Visit note: pipe-and-joint cart lines, vehicle assembly plant

The plant moves parts on about 300 kg carts and wants to stop pushing them by hand. It needs a one-way tunnel AGV: a low tug that follows magnetic tape, drives under a cart, couples to it, tows it and lets go. We should plan for 200 a year across this and similar plants.

**The carts stay as they are**
- 450 mm clear between their wheels, entered straight.
- The catch plate lies 305 to 315 mm above the floor and takes an upright 25 mm pin.
- A spring balance shows 215 N to start a full cart.

**Route**
- 50 mm tape, bends down to 800 mm radius.
- Dry indoor floor with joints up to 3 mm high.
- At least 35 m/min with a full cart.
- Parking bays take 1,600 mm of length.

**Running**
- 8 hours on a charge. Chargers and spares are 24 V.
- People walk the same aisles, so ISO 3691-4 applies. With a full cart it must stand within 0.5 m of a stop signal.
- A dead vehicle must be pushed off the route by hand, without tools.

**Upkeep**
The plant's own fitters repair the vehicles, and the plant pays for every hour and part. They want wearing parts from any bearing or chain dealer, and controls they can reach without stripping the vehicle. One person must change the batteries in the aisle, lifting no more than 15 kg at a time, and the vehicle must not tip meanwhile. The workshop hoist takes 160 kg.

**Price and making**
A middle-priced product: it competes with simple tugs, but downtime costs the plant more than a bargain saves. We are a steel fabricator that also wires its own machines. At this volume we can't pay for stamping or casting tools, and two people assemble each vehicle with hand tools.

The designer's answer:

## What the cart and floor demand

Starting a full cart takes 215 N. The vehicle's own rolling resistance adds about 130 kg × 9.81 × 0.03 = 38 N, so the wheels must push about 253 N. With tyre friction near 0.6, that needs at least 420 N on the driven tyres. I aim for 650 N, which grips up to about 400 N. That 400 N becomes the load case for the hitch and the drive's guide.

Everything rigid that passes under the catch must stay below 305 mm. The deck is at 280 and the hitch's fixed top at 293, which leaves 12 mm; the antenna, on its spring, ends at 296. The body is 360 wide. The bay length lets me put controls, drive and batteries one behind the other instead of stacking them.

## Choices that set the layout

| Question | Chosen | Rejected, and why |
|---|---|---|
| Steering | Two driven wheels on one swivelling unit, steered by their speed difference; fixed wheels at the tail | Fixed driven axle: each correction turns the whole body, about 23 kg m², against about 0.25 for the unit. Single steered wheel: needs a steering motor as well |
| Tyre load | Spring over the unit | Rigid mounting: a 3 mm dip can unload the tyres. The spring loses only 3 × 10.2 = 31 N |
| Raising the hitch | Spring up, crank down | Upright actuator: there is only 93 mm between bridge and deck for 50 mm of stroke plus its body |
| Battery access | Side drawer | Top loading: ten deck screws out at every change |

## A drive that swivels, rocks and lifts

The swivel is 685 mm ahead of the rear axle. An 800 mm bend therefore needs asin(685/800) = 59° of steer. The controller stops at 80° and rubber-covered posts at 90°.

The 150 mm wheels stand 240 apart. The unit rocks 3° each way on a 16 mm pin, which allows 240 × sin 3° = 12.6 mm between floor heights.

A hollow 40 mm column slides and turns in two bushes 63.5 apart. At 400 N of push, the moment at the lower bush is 400 × 151.5 mm = 60.6 N m. The upper bush carries 60.6/0.0635 = 954 N and the lower 1,354 N, or 2.8 MPa over its 40 × 12 area.

The spring inside the column is 187 long free and 143 fitted: 44 × 10.2 = 450 N. The unit's own weight brings the tyres to 650 N. The column can drop 15 mm, and a crank lifts it 20 so that the wheels leave the floor.

## Torque, axis by axis

| Axis | Needed | Available |
|---|---|---|
| Each drive wheel | 253 × 0.075 / 2 = 9.5 N m | 12 N m rated, 24 peak |
| Lift crank | under 850 N × 17.5 mm = 15 N m | 21 N m |
| Hitch crank | under 76 N × 25 mm = 1.9 N m, plus friction | 3 N m |

The drive motors run at 3,000 rpm through 30 × 18 / 16 = 33.75:1, which gives 89 rpm and 42 m/min. The controller holds the vehicle to 39; the rest is for the outer wheel in a bend. Chains carry the last step, because the motors can then lie ahead of and behind the axle. Rated chain pull is 12 N m / 27.4 mm = 438 N. Both crank motors have self-locking worms and need no brake.

## The hitch in 93 mm of height

The tow pin is 25 mm hardened shafting with its spring inside it. Raised, it reaches 343, which is 28 above the catch. A 400 N pull at 315 acts 44 mm above the middle of its bearing: 17.6 N m. In the hollow section that is at most 14 MPa. The bearing is a plain lined one, since this edge load would dent a ball bearing. If the pin comes up under a cart's frame, its spring yields. A separate sensor confirms that it is really out.

## Batteries that one person can change

Two 12 V, 40 Ah blocks of 12.8 kg make 24 V. The drawer runs out 300 mm, so both blocks lift clear of the side.

Pulled out, about 33 kg shifts by 0.3 m and brings 97 N m of tipping moment. The support wheels resist only an estimated 90 to 104 N m. Two props therefore drop from the tray as it opens and hang 3 mm over the floor. The sill folds them again on closing.

## Stopping without the software

The scanner, bumper edge and stop button open a safety relay. It drops two contactors and cuts the brakes' own supply. The moving mass of 430 kg holds 91 J at 0.65 m/s. At the 400 N that the tyres grip, that would take 0.23 m, plus 0.07 m for a 0.1 s delay. But in a tight bend the cart's 279 N of it would bring up to 88 N m of roll, against 90. The brakes are therefore set to 0.27 N m on the motors. The gears' losses help them, so they hold with 2 × 0.27 × 33.75 / 0.8 / 0.075, or about 300 N. That brings 66 N m of roll, and a stop in 91 / 300 + 0.07 = 0.37 m. Levers on the motors, reached through the wheel arches, release the brakes by hand.

## Cables through a turning joint

Three cables reach the drive unit. They wind one and a half turns round the column, like a clock spring, into a pan on the unit. This takes up 90° each way without slip rings. Most power leads run along the right wall and most signal leads along the left. Some signal sockets on the controller board would accept each other's leads, so the sockets are coded and the leads labelled.

## Making 200 a year without press tools

| Pieces | Material | Process and what it asks |
|---|---|---|
| Sides, floors, cross walls, bridge, fascia | S235, 3 to 8 mm | Laser cut, some folded, welded in a jig, powder coated; inner bend radius equals thickness |
| Deck and its hatch, hood, panel, bumper lip | S235, 2 and 3 mm | Laser cut; all but the deck and hatch folded; screwed or hinged |
| Drawer tray and door, props | S235, 3 and 8 mm | Laser cut; tray folded |
| Axle blocks, rocker blocks, motor seats | S235 | Milled; threads in foot and top |
| Hubs, sleeve, pin guide | S235 | Turned; bearing seats cut in one set-up with the rim or flange face |
| Posts, spring pilot | 11SMnPb30 | Turned from bright bar |
| Column; axle and rocker pin | 42CrMo4; C45 | Turned and ground |
| Lift flange, pin plate | C45 | Laser cut, hardened, ground for the rollers |
| Tyres | TPU | Moulded on the hubs, keyed by two grooves |
| Sensor brackets | Aluminium 5052 | Laser cut and folded; non-magnetic beside the sensors |
| Cable pan | PETG | Printed |

Bearings, chains, sprockets, castors, gearmotors, slides, sensors and switchgear are bought in standard sizes.

## Building it and getting back in

The frame is welded and coated, then takes castors, slides and posts. The drive unit is built on the bench and enters from below. Flange, nut and spring follow from above. Four M6 × 55 screws catch their posts before the spring is touched and then draw the top plate down, so the spring needs no press.

In service, two screws free the control panel, which swings up over most of the electrics. Four more free a hatch in the deck, over the motor drivers. A spanner reaches the chain-tension bolts through the arches. With hood and deck off, eyes in the cross walls take the hoist.

## Against the brief

| Target | Verdict |
|---|---|
| 450 mm between cart wheels | Met: 371 over the isolator lever, about 395 if both front casters trail outward |
| Under 305 mm | Met with the pin down: 293 over the hitch and 296 over the antenna. A whip 25 longer would stand at 321 and strike every catch; the short one's range is to be tested |
| Catch, 25 mm pin | Met: a 25 mm pin, raised to 343 against a catch at 315 at most |
| 300 kg cart, 215 N | Met on the straight, by calculation: 253 N needed, 2 × 12 / 0.075 = 320 N rated. Restarting beyond 30° of steer is to be tried with a full cart: 285 N of push against up to 272 |
| 35 m/min | Met on the straight by calculation: 39, and 41.9 × 22 / 24 = 38 at the 22 V where it parks, if speed falls with voltage. In an 800 mm bend the outer wheel limits the unit to 41.9 × 800 / 920 = 36, with 16 teeth on the motor sprocket; 15 would give only 34. Missed in that bend at 22 V, with 33, so 17 teeth have to be worked out. To be timed on a low battery |
| 50 mm tape | To be tested: a 160 mm wide guide sensor rides 25 above the floor |
| 800 mm bends | Met for steering: 59° of 80°. Room between the cart's wheels is to be worked out from the carts' wheelbase, which the plant must give, and tested |
| 3 mm joints | Met for tyre contact: the spring loses 31 of 650 N, and the rocker allows 12.6 mm. Starting a full cart against a joint is to be tested |
| 1,600 mm bay | Met: 1,424 |
| 24 V | Met: 2 × 12 V in series |
| 8 hours | To be tested: 80% of 960 Wh allows 96 W on average. At the starting pull the wheels alone take 253 × 0.65 = 164 W, so we need the carts' running pull and the driving time from the plant. If they come to more, the blocks must be larger, within 15 kg each |
| Stop in 0.5 m | To be tested: 0.37 calculated |
| ISO 3691-4 | Missed in tight bends, which people can't share with it; to be assessed elsewhere |
| Pushing a dead vehicle | To be tested: brakes release without tools, but the gears still turn |
| 15 kg lifts | Met: 12.8 |
| No tipping at a battery change | Missed with a foot over a 3 mm joint: it passes plumb only 53 − 41.5 − 9 = 2.5 mm over the floor, and can stick short of centre and fold. The props must be shorter, and the added heel worked out. Then to be tested, also over a joint |
| 160 kg hoist | To be weighed: 130 to 140 estimated |
| Dealer parts, reachable controls | Partly met: bearings, bushes and chains are dealer parts. The wheel sprockets need a dealer who bores them to 28 and drills four holes, which has to be arranged. Two screws open the electrical bay, and four the hatch over the motor drivers, which spares the deck's ten. Missed for the tyres, which are moulded on our own hubs. Stock 150 mm polyurethane wheels, with a flange screwed on for the sprocket, would save the mould; their grip, their fit on the axle and the flange have to be worked out |
| No press or casting tools, assembly by hand | Partly met: bearings, bushes and clinch nuts need a bench press. It is a hand-pumped hydraulic one, as the rocker pin sits too tight for a lever. Missed for the tyres, which need a mould |
| Middle price | Not costed: parts, hours and the tyre mould have to be priced before release |

These weak spots remain:
- The nose swings wide. In a long 800 mm bend its outer corner runs about 660 mm outside the tape, and vehicle and cart turn against each other at the pin. Both need a trial with the plant's carts. A scanner on a flank has no room: only (450 − 360) / 2 = 45 mm is left to the cart's wheels, which would also block its view. Rails must therefore keep people out of such bends: the trial has to show where they stand, and the plant has to agree to them.
- Beyond 30° of steer the drivers are held to 285 N for roll stability. In an 800 mm bend the pin, 765 ahead of the rear axle, runs at √(800² − 685² + 765²) = 869 mm, so a full cart's start takes 215 × 869 / 800 + 38 = 272 N, which a limit of 215 would miss. At 285 N the pin takes at most 285 × 685 / 765 = 255 N sideways, or 80 N m of roll against 90. Little is left on either side, so the start must be tried with a full cart.
- The cable loop has little room when the unit is lifted. Its lie must be checked on the first vehicle, lifted and at both swivel stops.
- The body is open to spray and suits dry halls only.

The stock wheels, the rails, the shorter props and the 17-tooth motor sprockets must be settled before release; none of them is in the model that follows.

design.py (build123d, millimetres) builds the pieces and their assembly, and ends with product, the parts list, where each made piece names the folder of its shop programs. Its other words: bodies: what moves as one, the first standing still; joins: how the copies of a body hold; joints: a tree, each at 0 in the pose drawn; stops: copies that meet at the end of a range; loops: pins that close a linkage; couples: gears, screws, belts and cables; followers: pushed along until they touch; rolls: how it runs on the floor; springs: their two ends; cables: drawn only; order: each copy with the way it comes from, and how far; show: about six seconds of the product at work; along: threaded on before the wire is fixed; carries: the load of its use; yearly: how many are made in a year; spec: the ratings, loads, sizes and flows of such a product; drives: what moves each axis; tools: tool points with their payload. Part 1 of 5:

FILE: design.py
"""One-way tunnel AGV: it follows a magnetic tape under a cart, raises its pin and tows the cart.

x runs across (the vehicle's left is +x), y from the bumper plate to the tail, z up from the floor.
"""

import math

from build123d import *


# ---- Threads and sheet ----
PITCH = {3: 0.5, 4: 0.7, 5: 0.8, 6: 1.0, 8: 1.25}
CORE = {3: 2.5, 4: 3.3, 5: 4.2, 6: 5.0, 8: 6.8}
CLEAR = {3: 3.4, 4: 4.5, 5: 5.5, 6: 6.6, 8: 9.0}
SINK = 2.24  # head of ISO 10642 over its thread
DRILL_POINT = 0.3
THIN, SKIN, WALL, PAD, PLATE = 2, 3, 4, 6, 8  # every bend has one thickness as its inner radius
LEAD, EDGE, NOSE_EDGE, GUIDE_EDGE = 0.5, 1, 2, 3  # lead-ins of seats and shaft ends, and larger chamfers
RUN = 0.05  # play of a slip or running fit, off the shaft
LASER_PLAY, GROUND_T, CLINCH_HOLE = 0.3, 7.6, 5.4  # play in a cut hole; 8 mm plate ground on both faces; hole for an M4 clinch nut
BUSH_PRESS, PIN_PRESS, BEARING_PRESS = 0.05, 0.04, 0.02  # interference of press fits; a bush's bore is that much over size, and closes to size as it goes in
DOWEL, DOWEL_TIGHT, DOWEL_SLIP, DOWEL_DEEP = (6, 16), 5.98, 6.02, 10  # ISO 2338 m6: reamed tight in the plate and free in the block

# ---- Body ----
LENGTH, HALF, DECK_Z, SILL_Z = 1400, 180, 280, 25
INNER = HALF - WALL
COVER_HALF = INNER - 1.5
LEDGE_Z, LEDGE_W, LEDGE_Y, LEDGE_X = DECK_Z - SKIN, 26, 362, 164
LIP_Z, FASCIA_Y, FASCIA_Z = 92, 70, 187
PANEL_SLOPE, BROW_SLOPE, BROW_Y, SEAM_Y = 10, 45, 352, 490
HINGE_DROP, HINGE_X, HINGE_SIZE, HINGE_T, HINGE_HOLES = 37, 140, 40, 5, 25
PANEL_OPEN = 160  # the hinges stop the open panel clear of the raised pin
CHEEK = [(FASCIA_Y, 189), (318, 250), (BROW_Y - 3, LEDGE_Z)]
CASTER_CUT = [(37, SILL_Z), (66, 74), (138, 74), (195, SILL_Z)]
ARCH = [(455, SILL_Z), (537, 135), (692, 135), (780, SILL_Z)]
CUT_BLEND, CHEEK_BLEND = 15, 6
TAIL_CUT = [(1270, SILL_Z), (LENGTH, 105)]
HOOD_SCREWS = [(x, y) for x in (-LEDGE_X, LEDGE_X) for y in (378, 475)]
DECK_SCREWS = [(x, y) for x in (-LEDGE_X, LEDGE_X) for y in (505, 797, 1088, 1380)]
TOP_SCREWS = [(x, 728) for x in (-26, 26)]
RADIO_Y, RADIO_HOLES, RADIO_H = 415, 62, 12
HATCH_Y, HATCH_CUT, HATCH_SIZE, HATCH_HOLES = 801, (250, 90), (286, 106), (270, 60)  # in the deck, over the motor drivers

# ---- Frame ----
FLOOR_Z, FRONT_WALL_Y, FRONT_WALL_TOP = 100, 406, 250
BRIDGE_Z, REAR_PLATE_Z = 178, 155
FLOOR_TOP, BRIDGE_TOP = FLOOR_Z + PLATE, BRIDGE_Z + PAD
BULKHEAD, CASTER_WALL_Y = PAD, CASTER_CUT[-1][0]
BAY_Y, BAY_W = 1045, 374
BAY_FRONT, BAY_REAR, BAY_TOP = BAY_Y - BAY_W / 2, BAY_Y + BAY_W / 2, SILL_Z + WALL
GROMMET_HOLE, GROMMET_BORE = 40, 33
HOOK_X, HOOK_DROP, HOOK_D = 45, 25, 25  # eyes in the bulkheads for a hoist's hooks, under hood and deck
DUCT_X, DUCT_Y, DUCT_SIZE, DUCT_HOLES, LANE_Z = 137, 570, (30, 240, 40), 200, 212
FRONT_WAYS = [(x, LANE_Z) for x in (-DUCT_X, DUCT_X)]
BAY_WAY = (144, 233)
WAY_HOLE, WAY_BORE = 25, 18  # cable ways through the floors
CHARGE_WAY = (-154, 770)

# ---- Bumper and nose fittings ----
LIP_SCREWS = [(s * x, 17) for s in (-1, 1) for x in (144, 162)]
LIP_GAP, TAB_L, TAB_W, EDGE_WAY_D = 262, 43, 22, 9
TAB_HOLES = [(x - INNER, 0) for x, _ in LIP_SCREWS if x > 0]
BUMPER_Z, BUMPER_H, BUMPER_D, RAIL_L, RAIL_H, RAIL_D = 71, 26, 24, 330, 22, 9
RAIL_SCREWS = (-115, 0, 115)
BUMPER_WAY = (30, 135)
LAMP_X, LAMP_Z, LAMP_D = 146, 130, 54
VENT_Z, VENT = 167, (30, 6)  # a slot over each lamp airs the electrical bay
SERVICE_AT, SERVICE_THREAD = (67, 130), 8  # the scanner's set-up socket
SCANNER_Y, SCANNER_D, SCANNER_H, SCANNER_BACK = 43, 66, 55, 92
SCANNER_SCREWS = [(x, 84) for x in (-22, 22)]
VISOR_Z, VISOR_R, ANTENNA_Y, ANTENNA_H, COAX_Z, COAX_D = FLOOR_TOP + SCANNER_H + 1, 36, 40, 129, 172, 6.6
WHIP_SPRING, WHIP_CORE, WHIP_BEND = (34, 64), 4.8, 50  # the whip passes 9 under a cart's catch; it stands on an elastomer spring, which gives when something knocks it
ANTENNA_HOLES = [(x, 0) for x in (-17, 17)]
ANTENNA_SCREWS = [(x, y + ANTENNA_Y - SCANNER_Y) for x, y in ANTENNA_HOLES]
PANEL_HOLE, PANEL_THREAD = 22.3, 22  # IEC 60947-5-1 panel hole
# Places on the panel: across, and up the slope from the fascia
BUTTONS = {"green": (-149, 159), "red": (-149, 121), "yellow": (-95, 159), "blue": (-95, 121)}
STOP_AT, KEY_AT, GAUGE_AT, AMBER_AT, PILOT_AT = (-141, 46), (95, 141), (106, 44), (151, 38), (104, 78)
DISPLAY_AT, DISPLAY_CUT, DISPLAY_HOLES = (0, 60), (102, 60), (112, 68)
SPEAKER_AT, SPEAKER_HOLES, GRILLE = (0, 149), (104, 44), (7, 7, 13, 9)
LOOM_X, LOOM_UP, LOOM_Y = 132.5, 214, 235  # clips of the panel's two looms
PANEL_SCREWS = [(x, 13) for x in (-127, 127)]
ISOLATOR_AT, ISOLATOR_HOLES, CHARGE_AT = (826, 220), 36, (812, 83)
CHARGE_FUSE_AT, CHARGE_FUSE_HOLES, CHARGE_FUSE_H = (-100, 258), 44, 14  # on the bay's front bulkhead

# ---- Battery drawer ----
DOOR_Z, DOOR_H, DOOR_GAP = 41, 202, 1.5
HANDLE_Z, HANDLE_CUT, HANDLE_HOLES, HANDLE_DEEP, LOCK_Z, LOCK_FLATS = 172, (92, 46), (106, 40), 30, 68, 20
BATTERY, BATTERY_CORNER = (197, 165, 170), 4  # 12 V 40 Ah block
BATTERY_X, BATTERY_Z = -13, DOOR_Z + SKIN
TRAY_END, TRAY_H, STRAP_STUD = 135, 70, 116
SLIDE_L, SLIDE_H, SLIDE_T, SLIDE_Z, SLIDE_TRAVEL = 350, 53, 12.7, 78, 300  # pulled out, the blocks and their straps lift clear of the side
SLIDE_PLAY, SHIM_T, SHIMS = 0.5, 0.5, 3  # a slide wants 0.2 to 0.8 of side room; 0 to 6 shims behind it set that in a coated bay up to 3 off its size
TRAY_HALF = BAY_W / 2 - SHIMS * SHIM_T - SLIDE_T - SLIDE_PLAY
BATTERY_YS = [s * (TRAY_HALF - SKIN - BATTERY[1] / 2) for s in (-1, 1)]  # each block stands against a wall of the tray
STOP_H, STOP_TAB, STOP_FOOT, STOP_HOLE = 30, 20, (-47, 25), 9.5  # a stop is pushed up to each end of a block and round its corner; its hole takes up 2 each way
SLIDE_HOLES, SLIDE_TAPS, SLIDE_WEB = (-155, 0, 150), (-120, 95, 120), 1.5  # to the bulkhead; to the tray, beyond the blocks
PLUG_Y, PLUG_X, PLUG_HOLES, PLUG_GAP = 0, 120, 56, 1.5  # the slides stop the drawer before the plug's body meets its socket
PLUG_Z, MOUNT_SIZE, FLANGE_T = BATTERY_Z + 12, 15, 4  # the socket floats 2 each way on its rubber mounts
CAM_X, CAM_L, CAM_W, CAM_T, CAM_PLAY, KEEPER_W = -161, 42, 24, 5, 0.5, 56  # the cam lies 11 deep behind its keeper
FUSE_AT, LINK_FUSE_AT, FUSE_HOLES = (127, -100), (-133, 0), 62
PAD_T, PAD_GAP = 6, 4  # the foam pads are squeezed by a third
# Two props drop from the tray as it leaves the sill, and stand past centre against the ends of their slots; the sill folds them again
PROP_X, PROP_Y, PROP_Z, PROP_R, PROP_L, PROP_LEAN = -124, 140, 53, 9, 41.5, 8  # their feet hang 3 over the floor
PROP_BELLY, PROP_BORE, PROP_SLOT, PROP_LUG, PROP_REST = (-18, -20), 8.2, 10, 20, 24  # the belly's weight swings a prop past centre
SHOULDER, SHOULDER_WASHER = (8, 10, 6, 11), (8.4, 16, 1.6)  # ISO 7379: shoulder across and long, thread, its length; ISO 7089
SILL_TOP = DOOR_Z - DOOR_GAP

# ---- Drive unit ----
DRIVE_Y, WHEEL_D, WHEEL_W, TRACK, RIM_D = 625, 150, 40, 240, 138
RIM_KEYS, RIM_KEY_W, RIM_KEY_D = (10, 26), 4, 135  # grooves that key the tyre to its knurled rim
AXLE_Z, WHEEL_X = WHEEL_D / 2, (TRACK - WHEEL_W) / 2
BASE_Z, BASE_SIZE, BASE_WAIST, BASE_WING = 28, (168, 250), 80, 32  # only a wing under each motor seat reaches the ends, which keeps steel from the guide sensor
BASE_DROP = AXLE_Z - BASE_Z - PLATE
AXLE_D, BEARING, BEARING_IN, SPACER_W = 25, (20, 47, 14), 2, 5  # 6204
BEARING_OUT = BEARING_IN + 2 * BEARING[2] + SPACER_W
AXLE_HALF, AXLE_FLAT, AXLE_FLAT_L = WHEEL_X + WHEEL_W, 11.5, 12
HUB_BORE, HUB_NOSE_D, HUB_NOSE_L, HUB_PILOT_D, HUB_SCREW_R = 26, 44, 12, 28, 18
HUB_HOLE_D, HUB_HOLE_R = 22, 45
CLIPS = {20: (19, 1.2, 1.3), 22: (21, 1.2, 1.3), 25: (23.9, 1.2, 1.3), 35: (36.3, 1.5, 1.6), 47: (49.5, 1.75, 1.85)}  # DIN 471 and 472, and a plain snap ring for 35: groove, ring, groove width
CHAIN_PITCH, ROLLER_D, LINKS, MOTOR_TEETH, WHEEL_TEETH, TOOTH_W = 9.525, 6.35, 34, 16, 18, 5  # ISO 606 06B
MOTOR_OFFSET, CHAIN_X = 80.9, WHEEL_X - HUB_NOSE_L - TOOTH_W
SEAT_X, SEAT_T, SEAT_W, SEAT_TOP, SEAT_FEET, SEAT_SLOT = 64, 12, 68, 35, 44, 6.4
GEARHEAD_PILOT, GEARHEAD_PCD, GEARHEAD_SHAFT, GEARHEAD_KEY = 40, 52, 14, 9  # size 60 planetary gearhead
BLOCK_T, BLOCK_W, BLOCK_FEET, AXLE_BLOCK_X, AXLE_BLOCK_TOP, SADDLE_HOLES = 16, 44, 26, 42, 24, 30
BLOCK_CLIP_X = AXLE_BLOCK_X + BLOCK_T + RUN  # a circlip outside each block sets the axle, and with it both chain lines
GUARD_T, GUARD_W = 1.5, 33
GUIDE_Y, GUIDE_FEET, GUIDE_HOLES, GUIDE_HOLE_Z = -154, [(x, -66) for x in (-35, 35)], 80, 54  # 43 ahead of the front motor
GUIDE_HALF, GUIDE_PLUG_X = 48, 58

# ---- Rocker, column and lift ----
ROCKER_Z, ROCKER_D, ROCKER_BUSH_D, ROCKER_FLANGE, ROCKER_TOP, ROCKER_RANGE = 105, 16, 20, 2, 14, 3
COLUMN_D, COLUMN_BORE, COLUMN_FOOT, COLUMN_TOP, COLUMN_FLATS = 40, 27.5, 16.5, 250.5, 36
JOURNAL_LEAD, JOURNAL_TAPER = 2, 20  # the journal's top edge enters wiper and bushes at 38.5 across
NECK_D, NECK_FLATS, NUT_M, NUT_PITCH, NUT_SIZE, RELIEF = 36, 33, 35, 1.5, (52, 8), (32.7, 2.5)  # lock nut KM7 to DIN 981, relief to DIN 76
ROCKER_BLOCK_Y = COLUMN_FLATS / 2 + 0.2 + ROCKER_FLANGE
THRUST_Z, THRUST = 119, (12, 26, 9)  # 51101
SLEEVE_Z, SLEEVE_D, SLEEVE_FLANGE_D, SLEEVE_PCD, BUSH_D, BUSH_L = 141, 54, 84, 68, 44, 12  # ISO 3547 bushes, 63.5 apart
WIPER_D, WIPER_H = 48, 4
DROP, LIFT, SWIVEL = 15, 20, 90
FLANGE_Z, FLANGE_R, LIFT_FLANGE_T, LUG_W, LUG_R = 236.5, 44, 5.6, 14, 56  # 6 mm plate ground on both faces
SLEEVE_TOP = FLANGE_Z - DROP
TOP_Z = LEDGE_Z - PAD
POST_D, BUFFER_D = 16, 20
STOP_POSTS = [(x, (LUG_W + BUFFER_D) / 2) for x in (-53, 53)]
SENSOR_BORE, SENSOR_RING, SENSOR_D, SENSOR_H, SENSOR_HOLES = 56, 64, 86, 10, 75  # the swivel's angle sensor, round the sleeve
DRIVE_PIN, DRIVE_PIN_R, DRIVE_PIN_Z, DRIVE_PIN_DEEP, DRIVE_SLOT = (6, 60), 38, 205, 10, (6.3, 9)  # the lift flange turns the sensor by this pin at any height
# 10.2 N/mm, 450 N. With the unit's weight the tyres carry 650 N; 710 N stay on the support wheels, 240 N of them on the casters, and a pull of 400 N takes off 110.
# They resist roll with 104 N m at the treads' edges, and with 90 at their middles when a caster trails inward. A pull brings 80 at most, as the drivers are held to 285 N beyond 30 degrees of steer.
# The open drawer brings 98: after 0.6 degrees of heel it stands on its props, and about these 185 N m are left
LIFT_SPRING = dict(wire=4, outer=26, active_coils=24, free_length=187, fitted_length=TOP_Z - THRUST_Z - THRUST[2])
PILOT_D, PILOT_L, PILOT_THREAD = 17, 26, 14
FOLLOWER_D, FOLLOWER_W = 16, 11
LIFT_THROW = (DROP + LIFT) / 2
CRANK_Z = SLEEVE_TOP - FOLLOWER_D / 2 + LIFT_THROW
CRANK_T, CRANK_GAP, CRANK_BORE, CRANK_KEY, FLAG_R = 12, 2, 12, (4, 7.8), 38.5  # DIN 6885 key 4 x 4
BRACKET_T, BRACKET_W, BRACKET_FOOT, BRACKET_TOP, WORM_HOLES, WORM_PILOT = 5, 144, 74, 32, 38, 24
BRACKET_FEET = [(x, 62) for x in (-50, 0, 50)]
SWITCH_X, SWITCH_SIZE, SWITCH_EYES = 55, (30, 18, 11), (-3, 9)  # the flag passes 1.5 from its face
SWITCH_HOLES = [(s * (SWITCH_X + x), 0) for s in (-1, 1) for x in SWITCH_EYES]
LIFT_BRACKET_Y = DRIVE_Y + FLANGE_R + 1 + CRANK_T + CRANK_GAP

# ---- Cable loop ----
# The unit's three cables stand on each other as a band, which winds round the column like a clock spring: 660 long in its middle, and bent to a radius of 50, or 44 at a stop
MOTOR_CABLE, GUIDE_CABLE = 7, 4.5
BAND = (MOTOR_CABLE / 2, 1.5 * MOTOR_CABLE, 2 * MOTOR_CABLE + GUIDE_CABLE / 2)  # the middles of the right motor's, the left motor's and the guide sensor's cable, over the band's lower edge
BAND_W = 2 * MOTOR_CABLE + GUIDE_CABLE
LOOP_OUT, LOOP_IN, LOOP_BULGE, LOOP_TURN = 82, 50, 7, 540  # radii at the frame's clamp and at the pan's, and degrees between them
LOOP_TWIST = 180  # the band leaves the frame's clamp lying flat, and stands on edge this many degrees on
LOOP_WAY, LOOP_HOLE, LOOP_BORE, LOOP_SLOPE, LOOP_Z = (LOOP_OUT, 665), 35, 29, 60, 195.5  # its way down through the bridge, and its lower edge above that
CLAMP_H, CLAMP_FOOT, CLAMP_WINDOW = 26, 5.5, (9, BAND_W)  # the pan's clamp
FLAT_CLAMP_W, FLAT_CLAMP_H, FLAT_CLAMP_FOOT = 22, 12, 3.5  # the frame's clamp: the band's second turn passes under it with the unit lifted
PAN_Z, PAN_T, PAN_H, PAN_R, PAN_BORE, DRUM_R = ROCKER_Z + ROCKER_TOP, 2.4, 21, 96.5, 56, 46  # the pan keeps the band off tyres and chains, and its drum off the sleeve
DRUM_ARC, PAN_SLOT, PAN_SLOT_W, PAN_FEET = 300, (55, 145), 9, 32  # the cables dive through the slot, between these angles

# ---- Tow pin ----
PIN_Y, PIN_D, PIN_STROKE, GUIDE_TOP, GUIDE_D = 545, 25, 50, 293, 84
PIN_BEARING, PIN_BEARING_IN, GUIDE_BODY_D, GUIDE_PCD = (25, 35, 40), 3, 44, 62  # the size of KH2540
PIN_THROW = PIN_STROKE / 2
PIN_PLATE_Z = CRANK_Z + PIN_THROW - FOLLOWER_D / 2 - GROUND_T
PIN_NECK_D, PIN_TAIL, PIN_BORE, PIN_BORE_L, PIN_SHELF = 22, 3.5, 16, 72, 36
PIN_Z = PIN_PLATE_Z - PIN_TAIL
PIN_L = GUIDE_TOP + PIN_STROKE - PIN_Z
PIN_POST_X = 50
PIN_SENSOR_X, PIN_SENSOR_HOLES = -32, [(0, -9), (0, 9)]  # it sees the pin's own plate, and only within 2.5 of the top
PIN_SENSOR = (16, 28, TOP_Z - PIN_PLATE_Z - GROUND_T - 1.5)
PIN_SPRING = dict(wire=1.6, outer=15, active_coils=34, free_length=168, fitted_length=PIN_Z + PIN_BORE_L - BRIDGE_TOP)  # 0.8 N/mm, 35 N
PIN_BRACKET_Y = PIN_Y - PIN_SHELF - 1 - CRANK_T - CRANK_GAP
POSTS = [(x, DRIVE_Y + y) for x, y in STOP_POSTS] + [(x, PIN_Y) for x in (-PIN_POST_X, PIN_POST_X)]

# ---- Support wheels ----
CASTER_X, CASTER_Y, CASTER_D, CASTER_TRAIL, CASTER_HOLES = 134, 110, 75, 25, (60, 52)
REAR_X, REAR_Y, REAR_D, REAR_PLATE, REAR_HOLES = 142, 1310, 125, (66, 90), (46, 75)

# ---- Electrical parts ----
TRAY_Y, TRAY_SIZE, TRAY_HOLES = 279, (300, 242), (280, 222)
TRAY_TOP = FLOOR_TOP + THIN
BOARD_Y, BOARD_SIZE, BOARD_HOLES, BOARD_T, STANDOFF_L = 222, (200, 100), (190, 90), 1.6, 10
BOARD_Z, BOARD_HOLE_D = FLOOR_TOP + STANDOFF_L, 3.2
BOARD_MIDDLE = [(0, y) for y in (-31, 31)]
BOARD_PLUGS = {  # the board's keyed sockets, from its middle
    **{name: (x, 42) for name, x in (("pin motor", -82), ("pin down", -69), ("lift up", -56), ("motor supply", -43), ("supply", -30), ("safety", -19), ("radio", -7),
                                     ("right driver", 10), ("left driver", 29.5), ("guide", 45), ("pin up", 57), ("lift down", 69), ("lift motor", 82))},
    **{name: (x, -42) for name, x in (("right lamp", -82), ("red", -71), ("green", -60), ("blue", -49), ("yellow", -38), ("scanner", -22), ("sounder", -6), ("display", 10),
                                      ("battery", 25), ("key", 38), ("power lamp", 49), ("gauge", 60), ("fault lamp", 71), ("left lamp", 82))},
    **{name: (92, y) for name, y in (("right marker", -21), ("rfid", -7), ("left marker", 7), ("swivel", 21))}, "pin out": (-92, -6),
}
DIN_Y, DIN_L, DIN_SCREWS = 348, 280, (-115, 115)
READER_WAY = (112, 292)
READER_Y, READER_Z, READER_FEET, MARKER_X = 295, 56, (316, 50), 95
DRIVER_X, DRIVER_Y, DRIVER_HOLES = 62, 808, (110, 44)

UP, DOWN, LEFT, RIGHT, FORE, AFT = (0, 0, 1), (0, 0, -1), (1, 0, 0), (-1, 0, 0), (0, -1, 0), (0, 1, 0)
FOOTED, HUNG = (Align.CENTER, Align.CENTER, Align.MIN), (Align.CENTER, Align.CENTER, Align.MAX)


def sin(degrees):
    return math.sin(math.radians(degrees))


def cos(degrees):
    return math.cos(math.radians(degrees))


def tan(degrees):
    return math.tan(math.radians(degrees))


def grid(size, at=(0, 0)):
    """The four corners of a hole pattern."""
    return [(at[0] + i * size[0] / 2, at[1] + j * size[1] / 2) for i in (-1, 1) for j in (-1, 1)]


def ring(radius, count=4, start=45):
    return [(radius * cos(start + 360 * k / count), radius * sin(start + 360 * k / count)) for k in range(count)]


def facing(origin, way, across=None):
    """A plane at origin whose z points that way."""
    return Plane(origin, x_dir=across or (AFT if way[0] else LEFT), z_dir=way)


def at(origin, way=UP, across=None):
    return facing(origin, way, across).location


PANEL = facing((0, FASCIA_Y, FASCIA_Z), (0, -sin(PANEL_SLOPE), cos(PANEL_SLOPE)))
BROW = facing((0, BROW_Y - HINGE_DROP * cos(BROW_SLOPE), DECK_Z - HINGE_DROP * sin(BROW_SLOPE)), (0, -sin(BROW_SLOPE), cos(BROW_SLOPE)))
KNEE_Y = (FASCIA_Z - DECK_Z + BROW_Y * tan(BROW_SLOPE) - FASCIA_Y * tan(PANEL_SLOPE)) / (tan(BROW_SLOPE) - tan(PANEL_SLOPE))
HINGE_SCREWS = [p for x in (-HINGE_X, HINGE_X) for p in grid((HINGE_HOLES, HINGE_HOLES), (x, 0))]
PANEL_DEVICES = [*BUTTONS.values(), STOP_AT, KEY_AT, GAUGE_AT, AMBER_AT]


def profile(plane, up, down=0):
    """The y and z of a place on a sloping face."""
    p = plane.from_local_coords((0, up, -down))
    return p.Y, p.Z


def folded(points, t):
    """The section of a bent sheet: one skin runs through the points, and the metal lies to its left."""
    skin = [Vector(*p) for p in points]
    ways = [(b - a).normalized() for a, b in zip(skin, skin[1:])]
    left = [Vector(-w.Y, w.X) for w in ways]
    back = [skin[0] + left[0] * t, *(p + (a + b) * (t / (1 + a.dot(b))) for p, a, b in zip(skin[1:-1], left, left[1:])), skin[-1] + left[-1] * t]
    face = Face(Wire.make_polygon(skin + back[::-1]))
    for k in range(1, len(skin) - 1):
        outer, inner = (skin[k], back[k]) if ways[k - 1].cross(ways[k]).Z > 0 else (back[k], skin[k])
        for corner, radius in ((outer, 2 * t), (inner, t)):
            face = face.fillet_2d(radius, [face.vertices().sort_by_distance(corner)[0]])
    return face


def half_section(points):
    """The face that a round piece is revolved from: (radius, z) all round."""
    return Face(Wire.make_polygon([(r, 0, z) for r, z in points]))


def blind_thread(m, depth):
    """A tapped hole down from z = 0; its core hole goes three pitches deeper."""
    deep = depth + 3 * PITCH[m]
    with BuildPart() as hole:
        revolve(half_section([(0, 0), (m / 2, 0), (m / 2, -depth), (CORE[m] / 2, -depth), (CORE[m] / 2, -deep), (0, -deep - DRILL_POINT * CORE[m])]), Axis.Z)
    return hole.part


def dowel_hole():
    """A reamed hole down from z = 0, with its pilot drill's point."""
    r, pilot, deep = DOWEL_SLIP / 2, (DOWEL[0] - 0.2) / 2, DOWEL_DEEP + LEAD
    with BuildPart() as hole:
        revolve(half_section([(0, 0), (r, 0), (r, -DOWEL_DEEP), (pilot, -DOWEL_DEEP), (pilot, -deep), (0, -deep - 2 * DRILL_POINT * pilot)]), Axis.Z)
    return hole.part


def seat(d, length):
    """A bore up from z = 0, with a lead-in at both mouths."""
    r = d / 2
    with BuildPart() as hole:
        revolve(half_section([(0, 0), (r + LEAD, 0), (r, LEAD), (r, length - LEAD), (r + LEAD, length), (0, length)]), Axis.Z)
    return hole.part


def holes(places, d):
    """Round holes in the sketch at hand."""
    with Locations(*places):
        Circle(d / 2, mode=Mode.SUBTRACT)


def pierce(plane, places, d, depth):
    """Round holes into the part at hand, down from a plane."""
    with Locations(plane), Locations(*places):
        Cylinder(d / 2, depth, align=HUNG, mode=Mode.SUBTRACT)


def sink(plane, places, m, depth):
    """Countersunk holes for ISO 10642 screws, down from a plane."""
    with Locations(plane), Locations(*places):
        CounterSinkHole(CLEAR[m] / 2, SINK * m / 2, depth, counter_sink_angle=90)


# ======================================================================== Frame: one weldment


def side_plate(way):
    """A side, with its outer face on x = 0 and its ledge toward way."""
    bend_z, relief = LEDGE_Z - 2 * WALL, LEDGE_Y - WALL
    with BuildPart() as side:
        with BuildSketch(Plane.YZ) as outline:
            Polygon((SKIN, SILL_Z), *CASTER_CUT, *ARCH, *TAIL_CUT, (LENGTH, bend_z), (LEDGE_Y, bend_z), (LEDGE_Y, bend_z - WALL), (relief, bend_z - WALL), (relief, LEDGE_Z),
                    *CHEEK[::-1], (FASCIA_Y, LIP_Z - SKIN), (2 * SKIN, LIP_Z - SKIN), (SKIN, LIP_Z - 2 * SKIN), align=None)
            for corners, radius in (([*CASTER_CUT[1:3], *ARCH[1:3], CHEEK[1]], CUT_BLEND), (CHEEK[:1], CHEEK_BLEND)):
                fillet([outline.vertices().sort_by_distance((*corner, 0))[0] for corner in corners], radius)
        extrude(amount=way * WALL)
        with BuildSketch(Plane.XZ.offset(-LEDGE_Y)):
            add(folded([(way * LEDGE_W, LEDGE_Z), (0, LEDGE_Z), (0, bend_z - WALL)][::way], WALL))
        extrude(amount=LENGTH - LEDGE_Y, dir=AFT)
        pierce(Plane.XY.offset(LEDGE_Z), [(x + way * HALF, y) for x, y in HOOD_SCREWS + DECK_SCREWS if x * way < 0], 4, WALL)
    return side.part


ISOLATOR_SCREWS = [(s * ISOLATOR_HOLES / 2, 0) for s in (-1, 1)]


MOUNTS = [(s * PLUG_HOLES / 2, 0) for s in (-1, 1)]


def make_left_side():
    with BuildPart() as side:
        add(side_plate(-1))
        sink(facing((0, BAY_Y + PLUG_Y, PLUG_Z), LEFT), MOUNTS, 4, WALL)
    return side.part


def make_right_side():
    with BuildPart() as side:
        add(side_plate(1))
        with BuildSketch(Plane.YZ):
            with Locations((BAY_Y, DOOR_Z + DOOR_H / 2)):
                RectangleRounded(BAY_W, DOOR_H + 2 * DOOR_GAP, 2)
            with Locations(CHARGE_AT):
                Circle(PANEL_HOLE / 2)
            with Locations(ISOLATOR_AT):
                Circle(6)
        extrude(amount=WALL, mode=Mode.SUBTRACT)
        sink(facing((0, *ISOLATOR_AT), RIGHT), ISOLATOR_SCREWS, 4, WALL)
    return side.part


def cross_wall(low, high, ways=(), hooks=False):
    """A wall between the sides, drawn flat; its top corners clear the ledges' bends."""
    with BuildPart() as wall:
        with BuildSketch() as outline:
            with Locations((0, (low + high) / 2)):
                Rectangle(2 * INNER, high - low)
            chamfer(outline.vertices().group_by(Axis.Y)[-1], WALL)
            if ways:
                holes(ways, GROMMET_HOLE)
            if hooks:
                holes([(x, high - HOOK_DROP) for x in (-HOOK_X, HOOK_X)], HOOK_D)
        extrude(amount=BULKHEAD)
    return wall.part


def make_caster_wall():
    """Closes the casters' well, and keeps what they throw up from the floor readers."""
    return cross_wall(SILL_Z, FLOOR_Z)


def make_front_bulkhead():
    return cross_wall(FLOOR_Z, FRONT_WALL_TOP, FRONT_WAYS, hooks=True)


SLIDE_SCREWS = [(x, SLIDE_Z) for x in SLIDE_HOLES]
CHARGE_FUSE_EYES = [(s * CHARGE_FUSE_HOLES / 2, 0) for s in (-1, 1)]
CHARGE_FUSE_SCREWS = [(CHARGE_FUSE_AT[0] + x, CHARGE_FUSE_AT[1]) for x, _ in CHARGE_FUSE_EYES]


def make_bay_bulkhead():
    with BuildPart() as wall:
        add(cross_wall(SILL_Z, LEDGE_Z - WALL, [BAY_WAY], hooks=True))
        pierce(Plane.XY.offset(BULKHEAD), SLIDE_SCREWS, 5, BULKHEAD)
        pierce(Plane.XY.offset(BULKHEAD), CHARGE_FUSE_SCREWS, 4, BULKHEAD)
    return wall.part


def make_tail_plate():
    return cross_wall(TAIL_CUT[1][1], LEDGE_Z - WALL)


def between(front, rear):
    """A floor's outline from side to side, in the sketch at hand."""
    with Locations((0, (front + rear) / 2)):
        Rectangle(2 * INNER, rear - front)


CASTER_SCREWS = [p for x in (-CASTER_X, CASTER_X) for p in grid(CASTER_HOLES, (x, CASTER_Y))]
REAR_SCREWS = [p for x in (-REAR_X, REAR_X) for p in grid(REAR_HOLES, (x, 0))]


def make_nose_floor():
    with BuildPart() as floor:
        with BuildSketch():
            between(FASCIA_Y + SKIN, FRONT_WALL_Y)
            holes([READER_WAY], WAY_HOLE + 7)  # room for the electrical plate's grommet and clinch nuts
            holes([(x, DIN_Y) for x in DIN_SCREWS], 12)
            holes(CASTER_SCREWS, 8)
            holes(grid(TRAY_HOLES, (0, TRAY_Y)) + grid(READER_FEET, (0, READER_Y)), 5)
            holes(SCANNER_SCREWS, CLEAR[4])
            holes([BUMPER_WAY], WAY_HOLE)
        extrude(amount=PLATE)
    return floor.part


BRACKET_SCREWS = [(x, LIFT_BRACKET_Y + y) for x, y in BRACKET_FEET] + [(x, PIN_BRACKET_Y - y) for x, y in BRACKET_FEET]
SLEEVE_SCREWS = [(x, DRIVE_Y + y) for x, y in ring(SLEEVE_PCD / 2)]
DRIVER_SCREWS = [p for x in (-DRIVER_X, DRIVER_X) for p in grid(DRIVER_HOLES, (x, DRIVER_Y))]
DUCT_SCREWS = grid((2 * DUCT_X, DUCT_HOLES), (0, DUCT_Y))
SADDLE_EYES = [(s * SADDLE_HOLES / 2, 0) for s in (-1, 1)]
CLAMP_SCREWS = [(LOOP_OUT, DRIVE_Y + y) for y, _ in SADDLE_EYES]
SPRING_ROD, ROD_HOLE = (10, 70), 9.98  # the m6 dowel sits 0.03 tight


def make_drive_bridge():
    with BuildPart() as bridge:
        with BuildSketch():
            between(FRONT_WALL_Y + BULKHEAD, BAY_FRONT - BULKHEAD)
            holes([(0, DRIVE_Y)], SLEEVE_D + 0.4)
            holes([(0, PIN_Y)], ROD_HOLE)
            holes([LOOP_WAY], LOOP_HOLE)
            holes([CHARGE_WAY], WAY_HOLE)
            holes(SLEEVE_SCREWS, CLEAR[6])
            holes(BRACKET_SCREWS, 6)
            holes(DRIVER_SCREWS + DUCT_SCREWS + CLAMP_SCREWS, 4)
        extrude(amount=PAD)
        sink(facing((0, 0, 0), DOWN, RIGHT), POSTS, 6, PAD)
    return bridge.part


def make_battery_floor():
    with BuildPart() as floor:
        with BuildSketch():
            between(-BAY_W / 2, BAY_W / 2)
            with Locations((CAM_X - CAM_PLAY, 0)):
                RectangleRounded(3 * CAM_T, KEEPER_W, 2, align=(Align.MIN, Align.CENTER), mode=Mode.SUBTRACT)  # the tip of the lock's cam swings in here; it also drains the bay
        extrude(amount=WALL)
    return floor.part


def make_lock_keeper():
    with BuildPart() as keeper:
        with BuildSketch() as outline:
            Rectangle(INNER + CAM_X - CAM_PLAY, KEEPER_W, align=(Align.MIN, Align.CENTER))
            chamfer(outline.vertices().group_by(Axis.X)[-1], GUIDE_EDGE)  # the cam rides up these and draws the drawer home
        extrude(amount=PLATE)
    return keeper.part


def make_prop_rest():
    """Carries the sill on inward, for a folded prop to lie on."""
    with BuildPart() as rest:
        with BuildSketch():
            Rectangle(PROP_REST, SILL_TOP - BAY_TOP, align=(Align.MIN, Align.MIN))
        extrude(amount=PLATE)
    return rest.part


def make_rear_plate():
    with BuildPart() as plate:
        with BuildSketch():
            between(BAY_REAR + BULKHEAD - REAR_Y, LENGTH - BULKHEAD - REAR_Y)
            holes(REAR_SCREWS, 8)
        extrude(amount=PLATE)
    return plate.part


def make_fascia():
    with BuildPart() as fascia:
        with BuildSketch(Plane.YZ):
            add(folded([profile(PANEL, 22, THIN), (FASCIA_Y, FASCIA_Z - THIN / cos(PANEL_SLOPE)), (FASCIA_Y, LIP_Z - SKIN)], SKIN))
        extrude(amount=INNER, both=True)
        front = Plane.XZ.offset(-FASCIA_Y)
        with BuildSketch(front):
            with Locations((0, (FLOOR_TOP + VISOR_Z) / 2 - 0.25)):
                Rectangle(SCANNER_D + 2, VISOR_Z - FLOOR_TOP + 0.5)
            with Locations((-LAMP_X, VENT_Z), (LAMP_X, VENT_Z)):
                RectangleRounded(*VENT, 1.5)
        extrude(amount=-SKIN, mode=Mode.SUBTRACT)
        pierce(front, [(-LAMP_X, LAMP_Z), (LAMP_X, LAMP_Z)], PANEL_HOLE, SKIN)
        pierce(front, [(0, COAX_Z)], COAX_D, SKIN)
        pierce(front, [SERVICE_AT], SERVICE_THREAD + LASER_PLAY, SKIN)
        pierce(PANEL.offset(-THIN), PANEL_SCREWS, CLINCH_HOLE, SKIN)
    return fascia.part


def make_visor():
    with BuildPart() as visor:
        with BuildSketch():
            Circle(VISOR_R)
            split(bisect_by=Plane.XZ)
            Rectangle(2 * VISOR_R, FASCIA_Y - SCANNER_Y, align=(Align.CENTER, Align.MIN))
            with Locations((0, FASCIA_Y - SCANNER_Y)):
                Rectangle(2 * VISOR_R + 12, 5, align=(Align.CENTER, Align.MAX))
        extrude(amount=SKIN)
        sink(facing((0, 0, 0), DOWN, RIGHT), ANTENNA_SCREWS, 3, SKIN)
    return visor.part


def make_lip_tab():
    with BuildPart() as tab:
        with BuildSketch():
            Rectangle(TAB_L, TAB_W, align=(Align.MAX, Align.CENTER))
            holes(TAB_HOLES, 5)
        extrude(amount=PAD)
    return tab.part


# ======================================================================== Covers and bumper


HATCH_SCREWS = grid(HATCH_HOLES, (0, HATCH_Y))


def make_deck():
    with BuildPart() as deck:
        with BuildSketch():
            with Locations((0, (SEAM_Y + 1 + LENGTH) / 2)):
                RectangleRounded(2 * COVER_HALF, LENGTH - SEAM_Y - 1, 2)
            holes([(0, PIN_Y)], GUIDE_D + 1.5)
            holes(DECK_SCREWS + TOP_SCREWS, CLEAR[5])
            holes(HATCH_SCREWS, CLINCH_HOLE)
            with Locations((0, HATCH_Y)):
                RectangleRounded(*HATCH_CUT, 4, mode=Mode.SUBTRACT)
        extrude(amount=SKIN)
    return deck.part


def make_deck_hatch():
    with BuildPart() as hatch:
        with BuildSketch():
            RectangleRounded(*HATCH_SIZE, 4)
            holes(grid(HATCH_HOLES), CLEAR[5])
        extrude(amount=THIN)
    return hatch.part


def make_hood():
    with BuildPart() as hood:
        with BuildSketch(Plane.YZ):
            add(folded([(SEAM_Y, DECK_Z), (BROW_Y, DECK_Z), profile(BROW, 0.5)], SKIN))
        extrude(amount=COVER_HALF, both=True)
        pierce(Plane.XY.offset(DECK_Z), HOOD_SCREWS, CLEAR[5], SKIN)
        pierce(Plane.XY.offset(DECK_Z), grid((RADIO_HOLES, RADIO_HOLES), (0, RADIO_Y)), CLEAR[4], SKIN)
        pierce(BROW, [p for p in HINGE_SCREWS if p[1] > 0], CLINCH_HOLE, SKIN)
    return hood.part


def make_control_panel():
    grille = GridLocations(*GRILLE)
    perforations = [place for place in grille if abs(place.position.X) < grille.max.X - 1 or abs(place.position.Y) < grille.max.Y - 1]  # the field's corners are rounded off
    with BuildPart() as panel:
        with BuildSketch(Plane.YZ):
            add(folded([profile(BROW, -0.5), (KNEE_Y, FASCIA_Z + (KNEE_Y - FASCIA_Y) * tan(PANEL_SLOPE)), profile(PANEL, 3)], THIN))
        extrude(amount=COVER_HALF, both=True)
        with BuildSketch(PANEL):
            with Locations(DISPLAY_AT):
                RectangleRounded(*DISPLAY_CUT, 2)
            with Locations(SPEAKER_AT), Locations(*perforations):
                Circle(1.5)
        extrude(amount=-THIN, mode=Mode.SUBTRACT)
        pierce(PANEL, PANEL_DEVICES, PANEL_HOLE, THIN)
        pierce(PANEL, [PILOT_AT], 12.2, THIN)
        pierce(PANEL, grid(DISPLAY_HOLES, DISPLAY_AT), CLEAR[3], THIN)
        pierce(PANEL, grid(SPEAKER_HOLES, SPEAKER_AT), 4, THIN)
        pierce(PANEL, PANEL_SCREWS, CLEAR[5], THIN)
        pierce(BROW, [p for p in HINGE_SCREWS if p[1] < 0], CLINCH_HOLE, THIN)
    return panel.part


def make_bumper_lip():
    with BuildPart() as lip:
        with BuildSketch(Plane.YZ):
            add(folded([(FASCIA_Y - 1, LIP_Z), (0, LIP_Z), (0, SILL_Z)], SKIN))
        extrude(amount=HALF, both=True)
        with Locations((0, 0, LIP_Z)):
            Box(LIP_GAP, 20, 2 * (LIP_Z - BUMPER_Z - RAIL_H / 2), mode=Mode.SUBTRACT)
        pierce(Plane.XY.offset(LIP_Z), LIP_SCREWS, CLEAR[6], SKIN)
        pierce(Plane.XZ, [(x, BUMPER_Z) for x in RAIL_SCREWS], CLEAR[4], SKIN)
        pierce(Plane.XZ, [(BUMPER_WAY[0], BUMPER_Z)], EDGE_WAY_D, SKIN)
    return lip.part


def make_bumper_bar():
    """Stiffens the lip behind its gap, and takes the rail's screws."""
    with BuildPart() as bar:
        with BuildSketch():
            with Locations((0, LIP_Z - 1 - BUMPER_Z)):
                Rectangle(LIP_GAP - 1, 32, align=(Align.CENTER, Align.MAX))
            holes([(x, 0) for x in RAIL_SCREWS], 4)
            holes([(BUMPER_WAY[0], 0)], EDGE_WAY_D)
        extrude(amount=PAD)
    return bar.part


RAIL_WALL, RAIL_MOUTH = 2, 12
RAIL_HALF = [(RAIL_H / 2, 0), (RAIL_H / 2, RAIL_D), (RAIL_MOUTH / 2, RAIL_D), (RAIL_MOUTH / 2, RAIL_D - RAIL_WALL), (RAIL_H / 2 - RAIL_WALL, RAIL_D - RAIL_WALL), (RAIL_H / 2 - RAIL_WALL, RAIL_WALL)]
RAIL_SECTION = RAIL_HALF + [(-y, z) for y, z in RAIL_HALF[::-1]]


def make_bumper_rail():
    with BuildPart() as rail:
        with BuildSketch(Plane.YZ):
            Polygon(*RAIL_SECTION, align=None)
        extrude(amount=RAIL_L / 2, both=True)
        pierce(Plane.XY.offset(RAIL_WALL), [(x, 0) for x in RAIL_SCREWS], CLEAR[4], RAIL_WALL)
        pierce(Plane.XY.offset(RAIL_WALL), [(BUMPER_WAY[0], 0)], EDGE_WAY_D, RAIL_WALL)
    return rail.part


# ======================================================================== Battery drawer

STRAP_STUDS = [(BATTERY_X + s * STRAP_STUD, y) for y in BATTERY_YS for s in (-1, 1)]
PLUG_STUDS = [(PLUG_X, PLUG_Y + s * PLUG_HOLES / 2) for s in (-1, 1)]
FUSE_EYES = [(0, s * FUSE_HOLES / 2) for s in (-1, 1)]
FUSE_STUDS = [(fuse[0] + x, fuse[1] + y) for fuse in (FUSE_AT, LINK_FUSE_AT) for x, y in FUSE_EYES]
PROP_STOP = PROP_X + (PROP_R + (PROP_Z - DOOR_Z) * sin(PROP_LEAN)) / cos(PROP_LEAN)  # where a standing prop's edge leaves the tray's underside
PROP_FOLD = math.degrees(math.acos((PROP_Z - PROP_R - SILL_TOP) / PROP_L))  # from plumb, with its foot on the rest


def make_battery_tray():
    with BuildPart() as tray:
        with BuildSketch(Plane.YZ.offset(SKIN - HALF)):
            add(folded([(-TRAY_HALF, TRAY_H), (-TRAY_HALF, 0), (TRAY_HALF, 0), (TRAY_HALF, TRAY_H)], SKIN))
        extrude(amount=TRAY_END + HALF - SKIN, dir=LEFT)
        with Locations((SKIN - HALF, 0, 0)):
            Box(54, 90, 2 * SKIN, mode=Mode.SUBTRACT)
        with Locations((PROP_STOP, -PROP_Y, 0), (PROP_STOP, PROP_Y, 0)):
            Box(PROP_STOP + HALF, PROP_SLOT, SKIN, align=(Align.MAX, Align.CENTER, Align.MIN), mode=Mode.SUBTRACT)
        pierce(Plane.XY.offset(SKIN), STRAP_STUDS + PLUG_STUDS + FUSE_STUDS, 5, SKIN)
        pierce(Plane.XZ.offset(TRAY_HALF), [(x, SLIDE_Z - DOOR_Z) for x in SLIDE_TAPS], CLEAR[5], 2 * TRAY_HALF)
    return tray.part


def make_battery_door():
    with BuildSketch() as lock_hole:  # its flats keep the lock's housing from turning with the key
        Circle(PANEL_HOLE / 2)
        Rectangle(LOCK_FLATS + LASER_PLAY, PANEL_HOLE + 1, mode=Mode.INTERSECT)
    with BuildPart() as door:
        with BuildSketch():
            with Locations((0, DOOR_Z + DOOR_H / 2)):
                Rectangle(BAY_W - 2 * DOOR_GAP, DOOR_H)
            with Locations((0, HANDLE_Z)):
                RectangleRounded(*HANDLE_CUT, 3, mode=Mode.SUBTRACT)
            holes(grid(HANDLE_HOLES, (0, HANDLE_Z)), CLINCH_HOLE)
            with Locations((0, LOCK_Z)):
                add(lock_hole.sketch, mode=Mode.SUBTRACT)
        extrude(amount=SKIN)
    return door.part


STRAP_W, STRAP_H, STRAP_SIDE, STRAP_FOOT = 25, BATTERY[2] + PAD_GAP - THIN, BATTERY[0] / 2 + 3.5, STRAP_STUD + 9  # its feet stand on the stops


def make_battery_strap():
    side, foot = STRAP_SIDE, STRAP_FOOT
    with BuildPart() as strap:
        with BuildSketch(Plane.XZ):
            add(folded([(-foot, 0), (-side, 0), (-side, STRAP_H), (side, STRAP_H), (side, 0), (foot, 0)], SKIN))
        extrude(amount=STRAP_W / 2, both=True)
        pierce(Plane.XY.offset(SKIN), [(-STRAP_STUD, 0), (STRAP_STUD, 0)], CLEAR[5], SKIN)
    return strap.part


def battery_stop(way):
    """The origin is in the middle of the block's lower edge; the foot points toward way along x, and the block's free side lies on -y."""
    reach, corner, relief = STRAP_FOOT - BATTERY[0] / 2, -BATTERY[1] / 2, 2 * THIN + 1
    with BuildPart() as stop:
        with BuildSketch(Plane.XZ.offset(-STOP_FOOT[0])):
            add(folded([(0, STOP_H), (0, 0), (way * reach, 0)][::way], THIN))
        extrude(amount=STOP_FOOT[1] - STOP_FOOT[0], dir=AFT)
        with BuildSketch(Plane.XY.offset(relief)):
            add(folded([(0, STOP_FOOT[0]), (0, corner), (-way * STOP_TAB, corner)][::way], THIN))
        extrude(amount=STOP_H - relief, dir=UP)
        pierce(Plane.XY.offset(THIN), [(way * (STRAP_STUD - BATTERY[0] / 2), 0)], STOP_HOLE, THIN)
    return stop.part


def make_left_battery_stop():
    return battery_stop(1)


def make_right_battery_stop():
    return battery_stop(-1)


def make_slide_shim():
    """A comb, which drops over a slide's slackened screws."""
    with BuildPart() as shim:
        with BuildSketch():
            RectangleRounded(SLIDE_L - 10, SLIDE_H, 2)
            with Locations(*[(x, -SLIDE_H / 2) for x in SLIDE_HOLES]):
                SlotCenterToCenter(SLIDE_H, CLEAR[5], rotation=90, mode=Mode.SUBTRACT)
        extrude(amount=SHIM_T)
    return shim.part


def make_prop():
    """It hangs from the origin along -y; its straight back, on +x, rides over the sill."""
    with BuildPart() as prop:
        with BuildSketch():
            Polygon((0, 0), PROP_BELLY, (0, -PROP_L), align=None)
            offset(amount=PROP_R)
            holes([(0, 0)], PROP_BORE)
        extrude(amount=PLATE)
    return prop.part


def make_prop_lug():
    with BuildPart() as lug:
        with BuildSketch():
            with Locations((0, BATTERY_Z - PROP_Z)):
                Rectangle(PROP_LUG, PROP_LUG, align=(Align.CENTER, Align.MIN))
            holes([(0, 0)], SHOULDER[2])
        extrude(amount=PLATE)
    return lug.part

def make_lock_cam():
    with BuildPart() as cam:
        with BuildSketch():
            with Locations((0, CAM_W / 4 - CAM_L / 2)):
                SlotOverall(CAM_L + CAM_W / 2, CAM_W, rotation=90)
            Rectangle(8 + LASER_PLAY, 8 + LASER_PLAY, mode=Mode.SUBTRACT)
        extrude(amount=CAM_T)
    return cam.part


# ======================================================================== Electrical plates


BOARD_SCREWS = grid(BOARD_HOLES) + BOARD_MIDDLE
STANDOFFS = [(x, BOARD_Y + y) for x, y in BOARD_SCREWS]


def make_electrical_plate():
    with BuildPart() as plate:
        with BuildSketch():
            with Locations((0, TRAY_Y)):
                RectangleRounded(*TRAY_SIZE, 4)
            holes(grid(TRAY_HOLES, (0, TRAY_Y)), CLEAR[5])
            holes(STANDOFFS, 4.2)
            holes([(x, DIN_Y) for x in DIN_SCREWS], CLINCH_HOLE)
            holes([READER_WAY], WAY_HOLE)
        extrude(amount=THIN)
    return plate.part


READER_HOLES, MARKER_HOLES = [(-25, 0), (25, 0)], [(0, -17), (0, 17)]
READER_SCREWS = READER_HOLES + [(s * MARKER_X + x, y) for s in (-1, 1) for x, y in MARKER_HOLES]


def make_reader_bracket():
    leg, foot, high = READER_FEET[0] / 2 - 18, READER_FEET[0] / 2 + 10, FLOOR_Z - READER_Z - THIN
    with BuildPart() as bracket:
        with BuildSketch(Plane.XZ):
            add(folded([(-foot, high), (-leg, high), (-leg, 0), (leg, 0), (leg, high), (foot, high)], THIN))
        extrude(amount=38, both=True)
        pierce(Plane.XY.offset(high + THIN), grid(READER_FEET), CLEAR[6], THIN)
        pierce(Plane.XY.offset(THIN), READER_SCREWS, CLEAR[4], THIN)
        pierce(Plane.XY.offset(THIN), [(x, 0) for x in (-MARKER_X, 0, MARKER_X)], 14, THIN)
    return bracket.part


def make_controller_board():
    with BuildPart() as board:
        with BuildSketch():
            Rectangle(*BOARD_SIZE)
            holes(BOARD_SCREWS, BOARD_HOLE_D)
        extrude(amount=BOARD_T)
    return board.part


# ======================================================================== Drive unit

BLOCK_SCREWS = grid((2 * AXLE_BLOCK_X + BLOCK_T, BLOCK_FEET))
ROCKER_SCREWS = grid((BLOCK_FEET, 2 * ROCKER_BLOCK_Y + BLOCK_T))
SEAT_SCREWS = [(s * (SEAT_X + SEAT_T / 2), -s * MOTOR_OFFSET + k * SEAT_FEET / 2) for s in (1, -1) for k in (-1, 1)]
DOWELS = [(s * (AXLE_BLOCK_X + BLOCK_T / 2), 0) for s in (1, -1)] + [(0, s * (ROCKER_BLOCK_Y + BLOCK_T / 2)) for s in (1, -1)]  # one places each block, and the shaft through a pair lines them up
FOOT_THREAD, TOP_THREAD, ROCKER_DROP = 14, 8, BASE_DROP + ROCKER_Z - AXLE_Z


def make_drive_plate():
    side, end = BASE_SIZE[0] / 2, BASE_SIZE[1] / 2
    half = [(-side, -BASE_WAIST), (side - BASE_WING, -BASE_WAIST), (side - BASE_WING, -end), (side, -end)]
    with BuildPart() as plate:
        with BuildSketch() as outline:
            Polygon(*half, *[(-x, -y) for x, y in half], align=None)
            fillet(outline.vertices(), 8)
            holes(DOWELS, DOWEL_TIGHT)
            holes(BLOCK_SCREWS + ROCKER_SCREWS, CLEAR[6])
            holes(GUIDE_FEET, 5)
            with Locations(*SEAT_SCREWS):
                SlotCenterToCenter(6, SEAT_SLOT, rotation=90, mode=Mode.SUBTRACT)  # the seats slide here to tension the chains; a spanner reaches their bolts through the arch
        extrude(amount=PLATE)
    return plate.part


def upright(width, below, above, thickness, bore, feet):
    """A block that stands on the drive plate, about its bore."""
    with BuildPart() as block:
        with BuildSketch() as outline:
            with Locations((0, (above - below) / 2)):
                Rectangle(width, above + below)
            fillet(outline.vertices().group_by(Axis.Y)[-1], 3)
        extrude(amount=thickness)
        add(seat(bore, thickness), mode=Mode.SUBTRACT)
        with Locations(*[facing((x, -below, thickness / 2), FORE) for x in (-feet / 2, feet / 2)]):
            add(blind_thread(6, FOOT_THREAD), mode=Mode.SUBTRACT)
    return block.part


def make_axle_block():
    with BuildPart() as block:
        add(upright(BLOCK_W, BASE_DROP, AXLE_BLOCK_TOP, BLOCK_T, AXLE_D, BLOCK_FEET))
        with Locations(facing((0, -BASE_DROP, BLOCK_T / 2), FORE)):
            add(dowel_hole(), mode=Mode.SUBTRACT)
        pierce(facing((0, AXLE_BLOCK_TOP, BLOCK_T / 2), AFT), [(0, 0)], 8, AXLE_BLOCK_TOP)
        with Locations(*[facing((x, AXLE_BLOCK_TOP, BLOCK_T / 2), AFT) for x in (-SADDLE_HOLES / 2, SADDLE_HOLES / 2)]):
            add(blind_thread(4, TOP_THREAD), mode=Mode.SUBTRACT)
    return block.part


def make_rocker_block():
    with BuildPart() as block:
        add(upright(BLOCK_W, ROCKER_DROP, ROCKER_TOP, BLOCK_T, ROCKER_BUSH_D, BLOCK_FEET))
        with Locations(facing((0, -ROCKER_DROP, BLOCK_T / 2), FORE)):
            add(dowel_hole(), mode=Mode.SUBTRACT)
        with Locations(*[facing((x, ROCKER_TOP, BLOCK_T / 2), AFT) for x in (-PAN_FEET / 2, PAN_FEET / 2)]):
            add(blind_thread(4, TOP_THREAD), mode=Mode.SUBTRACT)
    return block.part


SEAT_BORE = (9, 5.5)


def make_motor_seat():
    with BuildPart() as block:
        add(upright(SEAT_W, BASE_DROP, SEAT_TOP, SEAT_T, GEARHEAD_PILOT, SEAT_FEET))
        with Locations(*[(x, y, SEAT_T) for x, y in ring(GEARHEAD_PCD / 2, start=0)]):
            CounterBoreHole(CLEAR[5] / 2, SEAT_BORE[0] / 2, SEAT_BORE[1])
        with Locations(*[facing((x, SEAT_TOP, SEAT_T / 2), AFT) for x in (-SEAT_FEET / 2, SEAT_FEET / 2)]):
            add(blind_thread(4, TOP_THREAD), mode=Mode.SUBTRACT)
    return block.part


def clip_groove(d, z, tight=0):
    """The corners of a circlip's groove that starts at z."""
    groove, _, width = CLIPS[d]
    return [((d - tight) / 2, z), (groove / 2, z), (groove / 2, z + width), ((d - tight) / 2, z + width)]


BLOCK_CLIP_PLAY = CLIPS[AXLE_D][2] - CLIPS[AXLE_D][1]
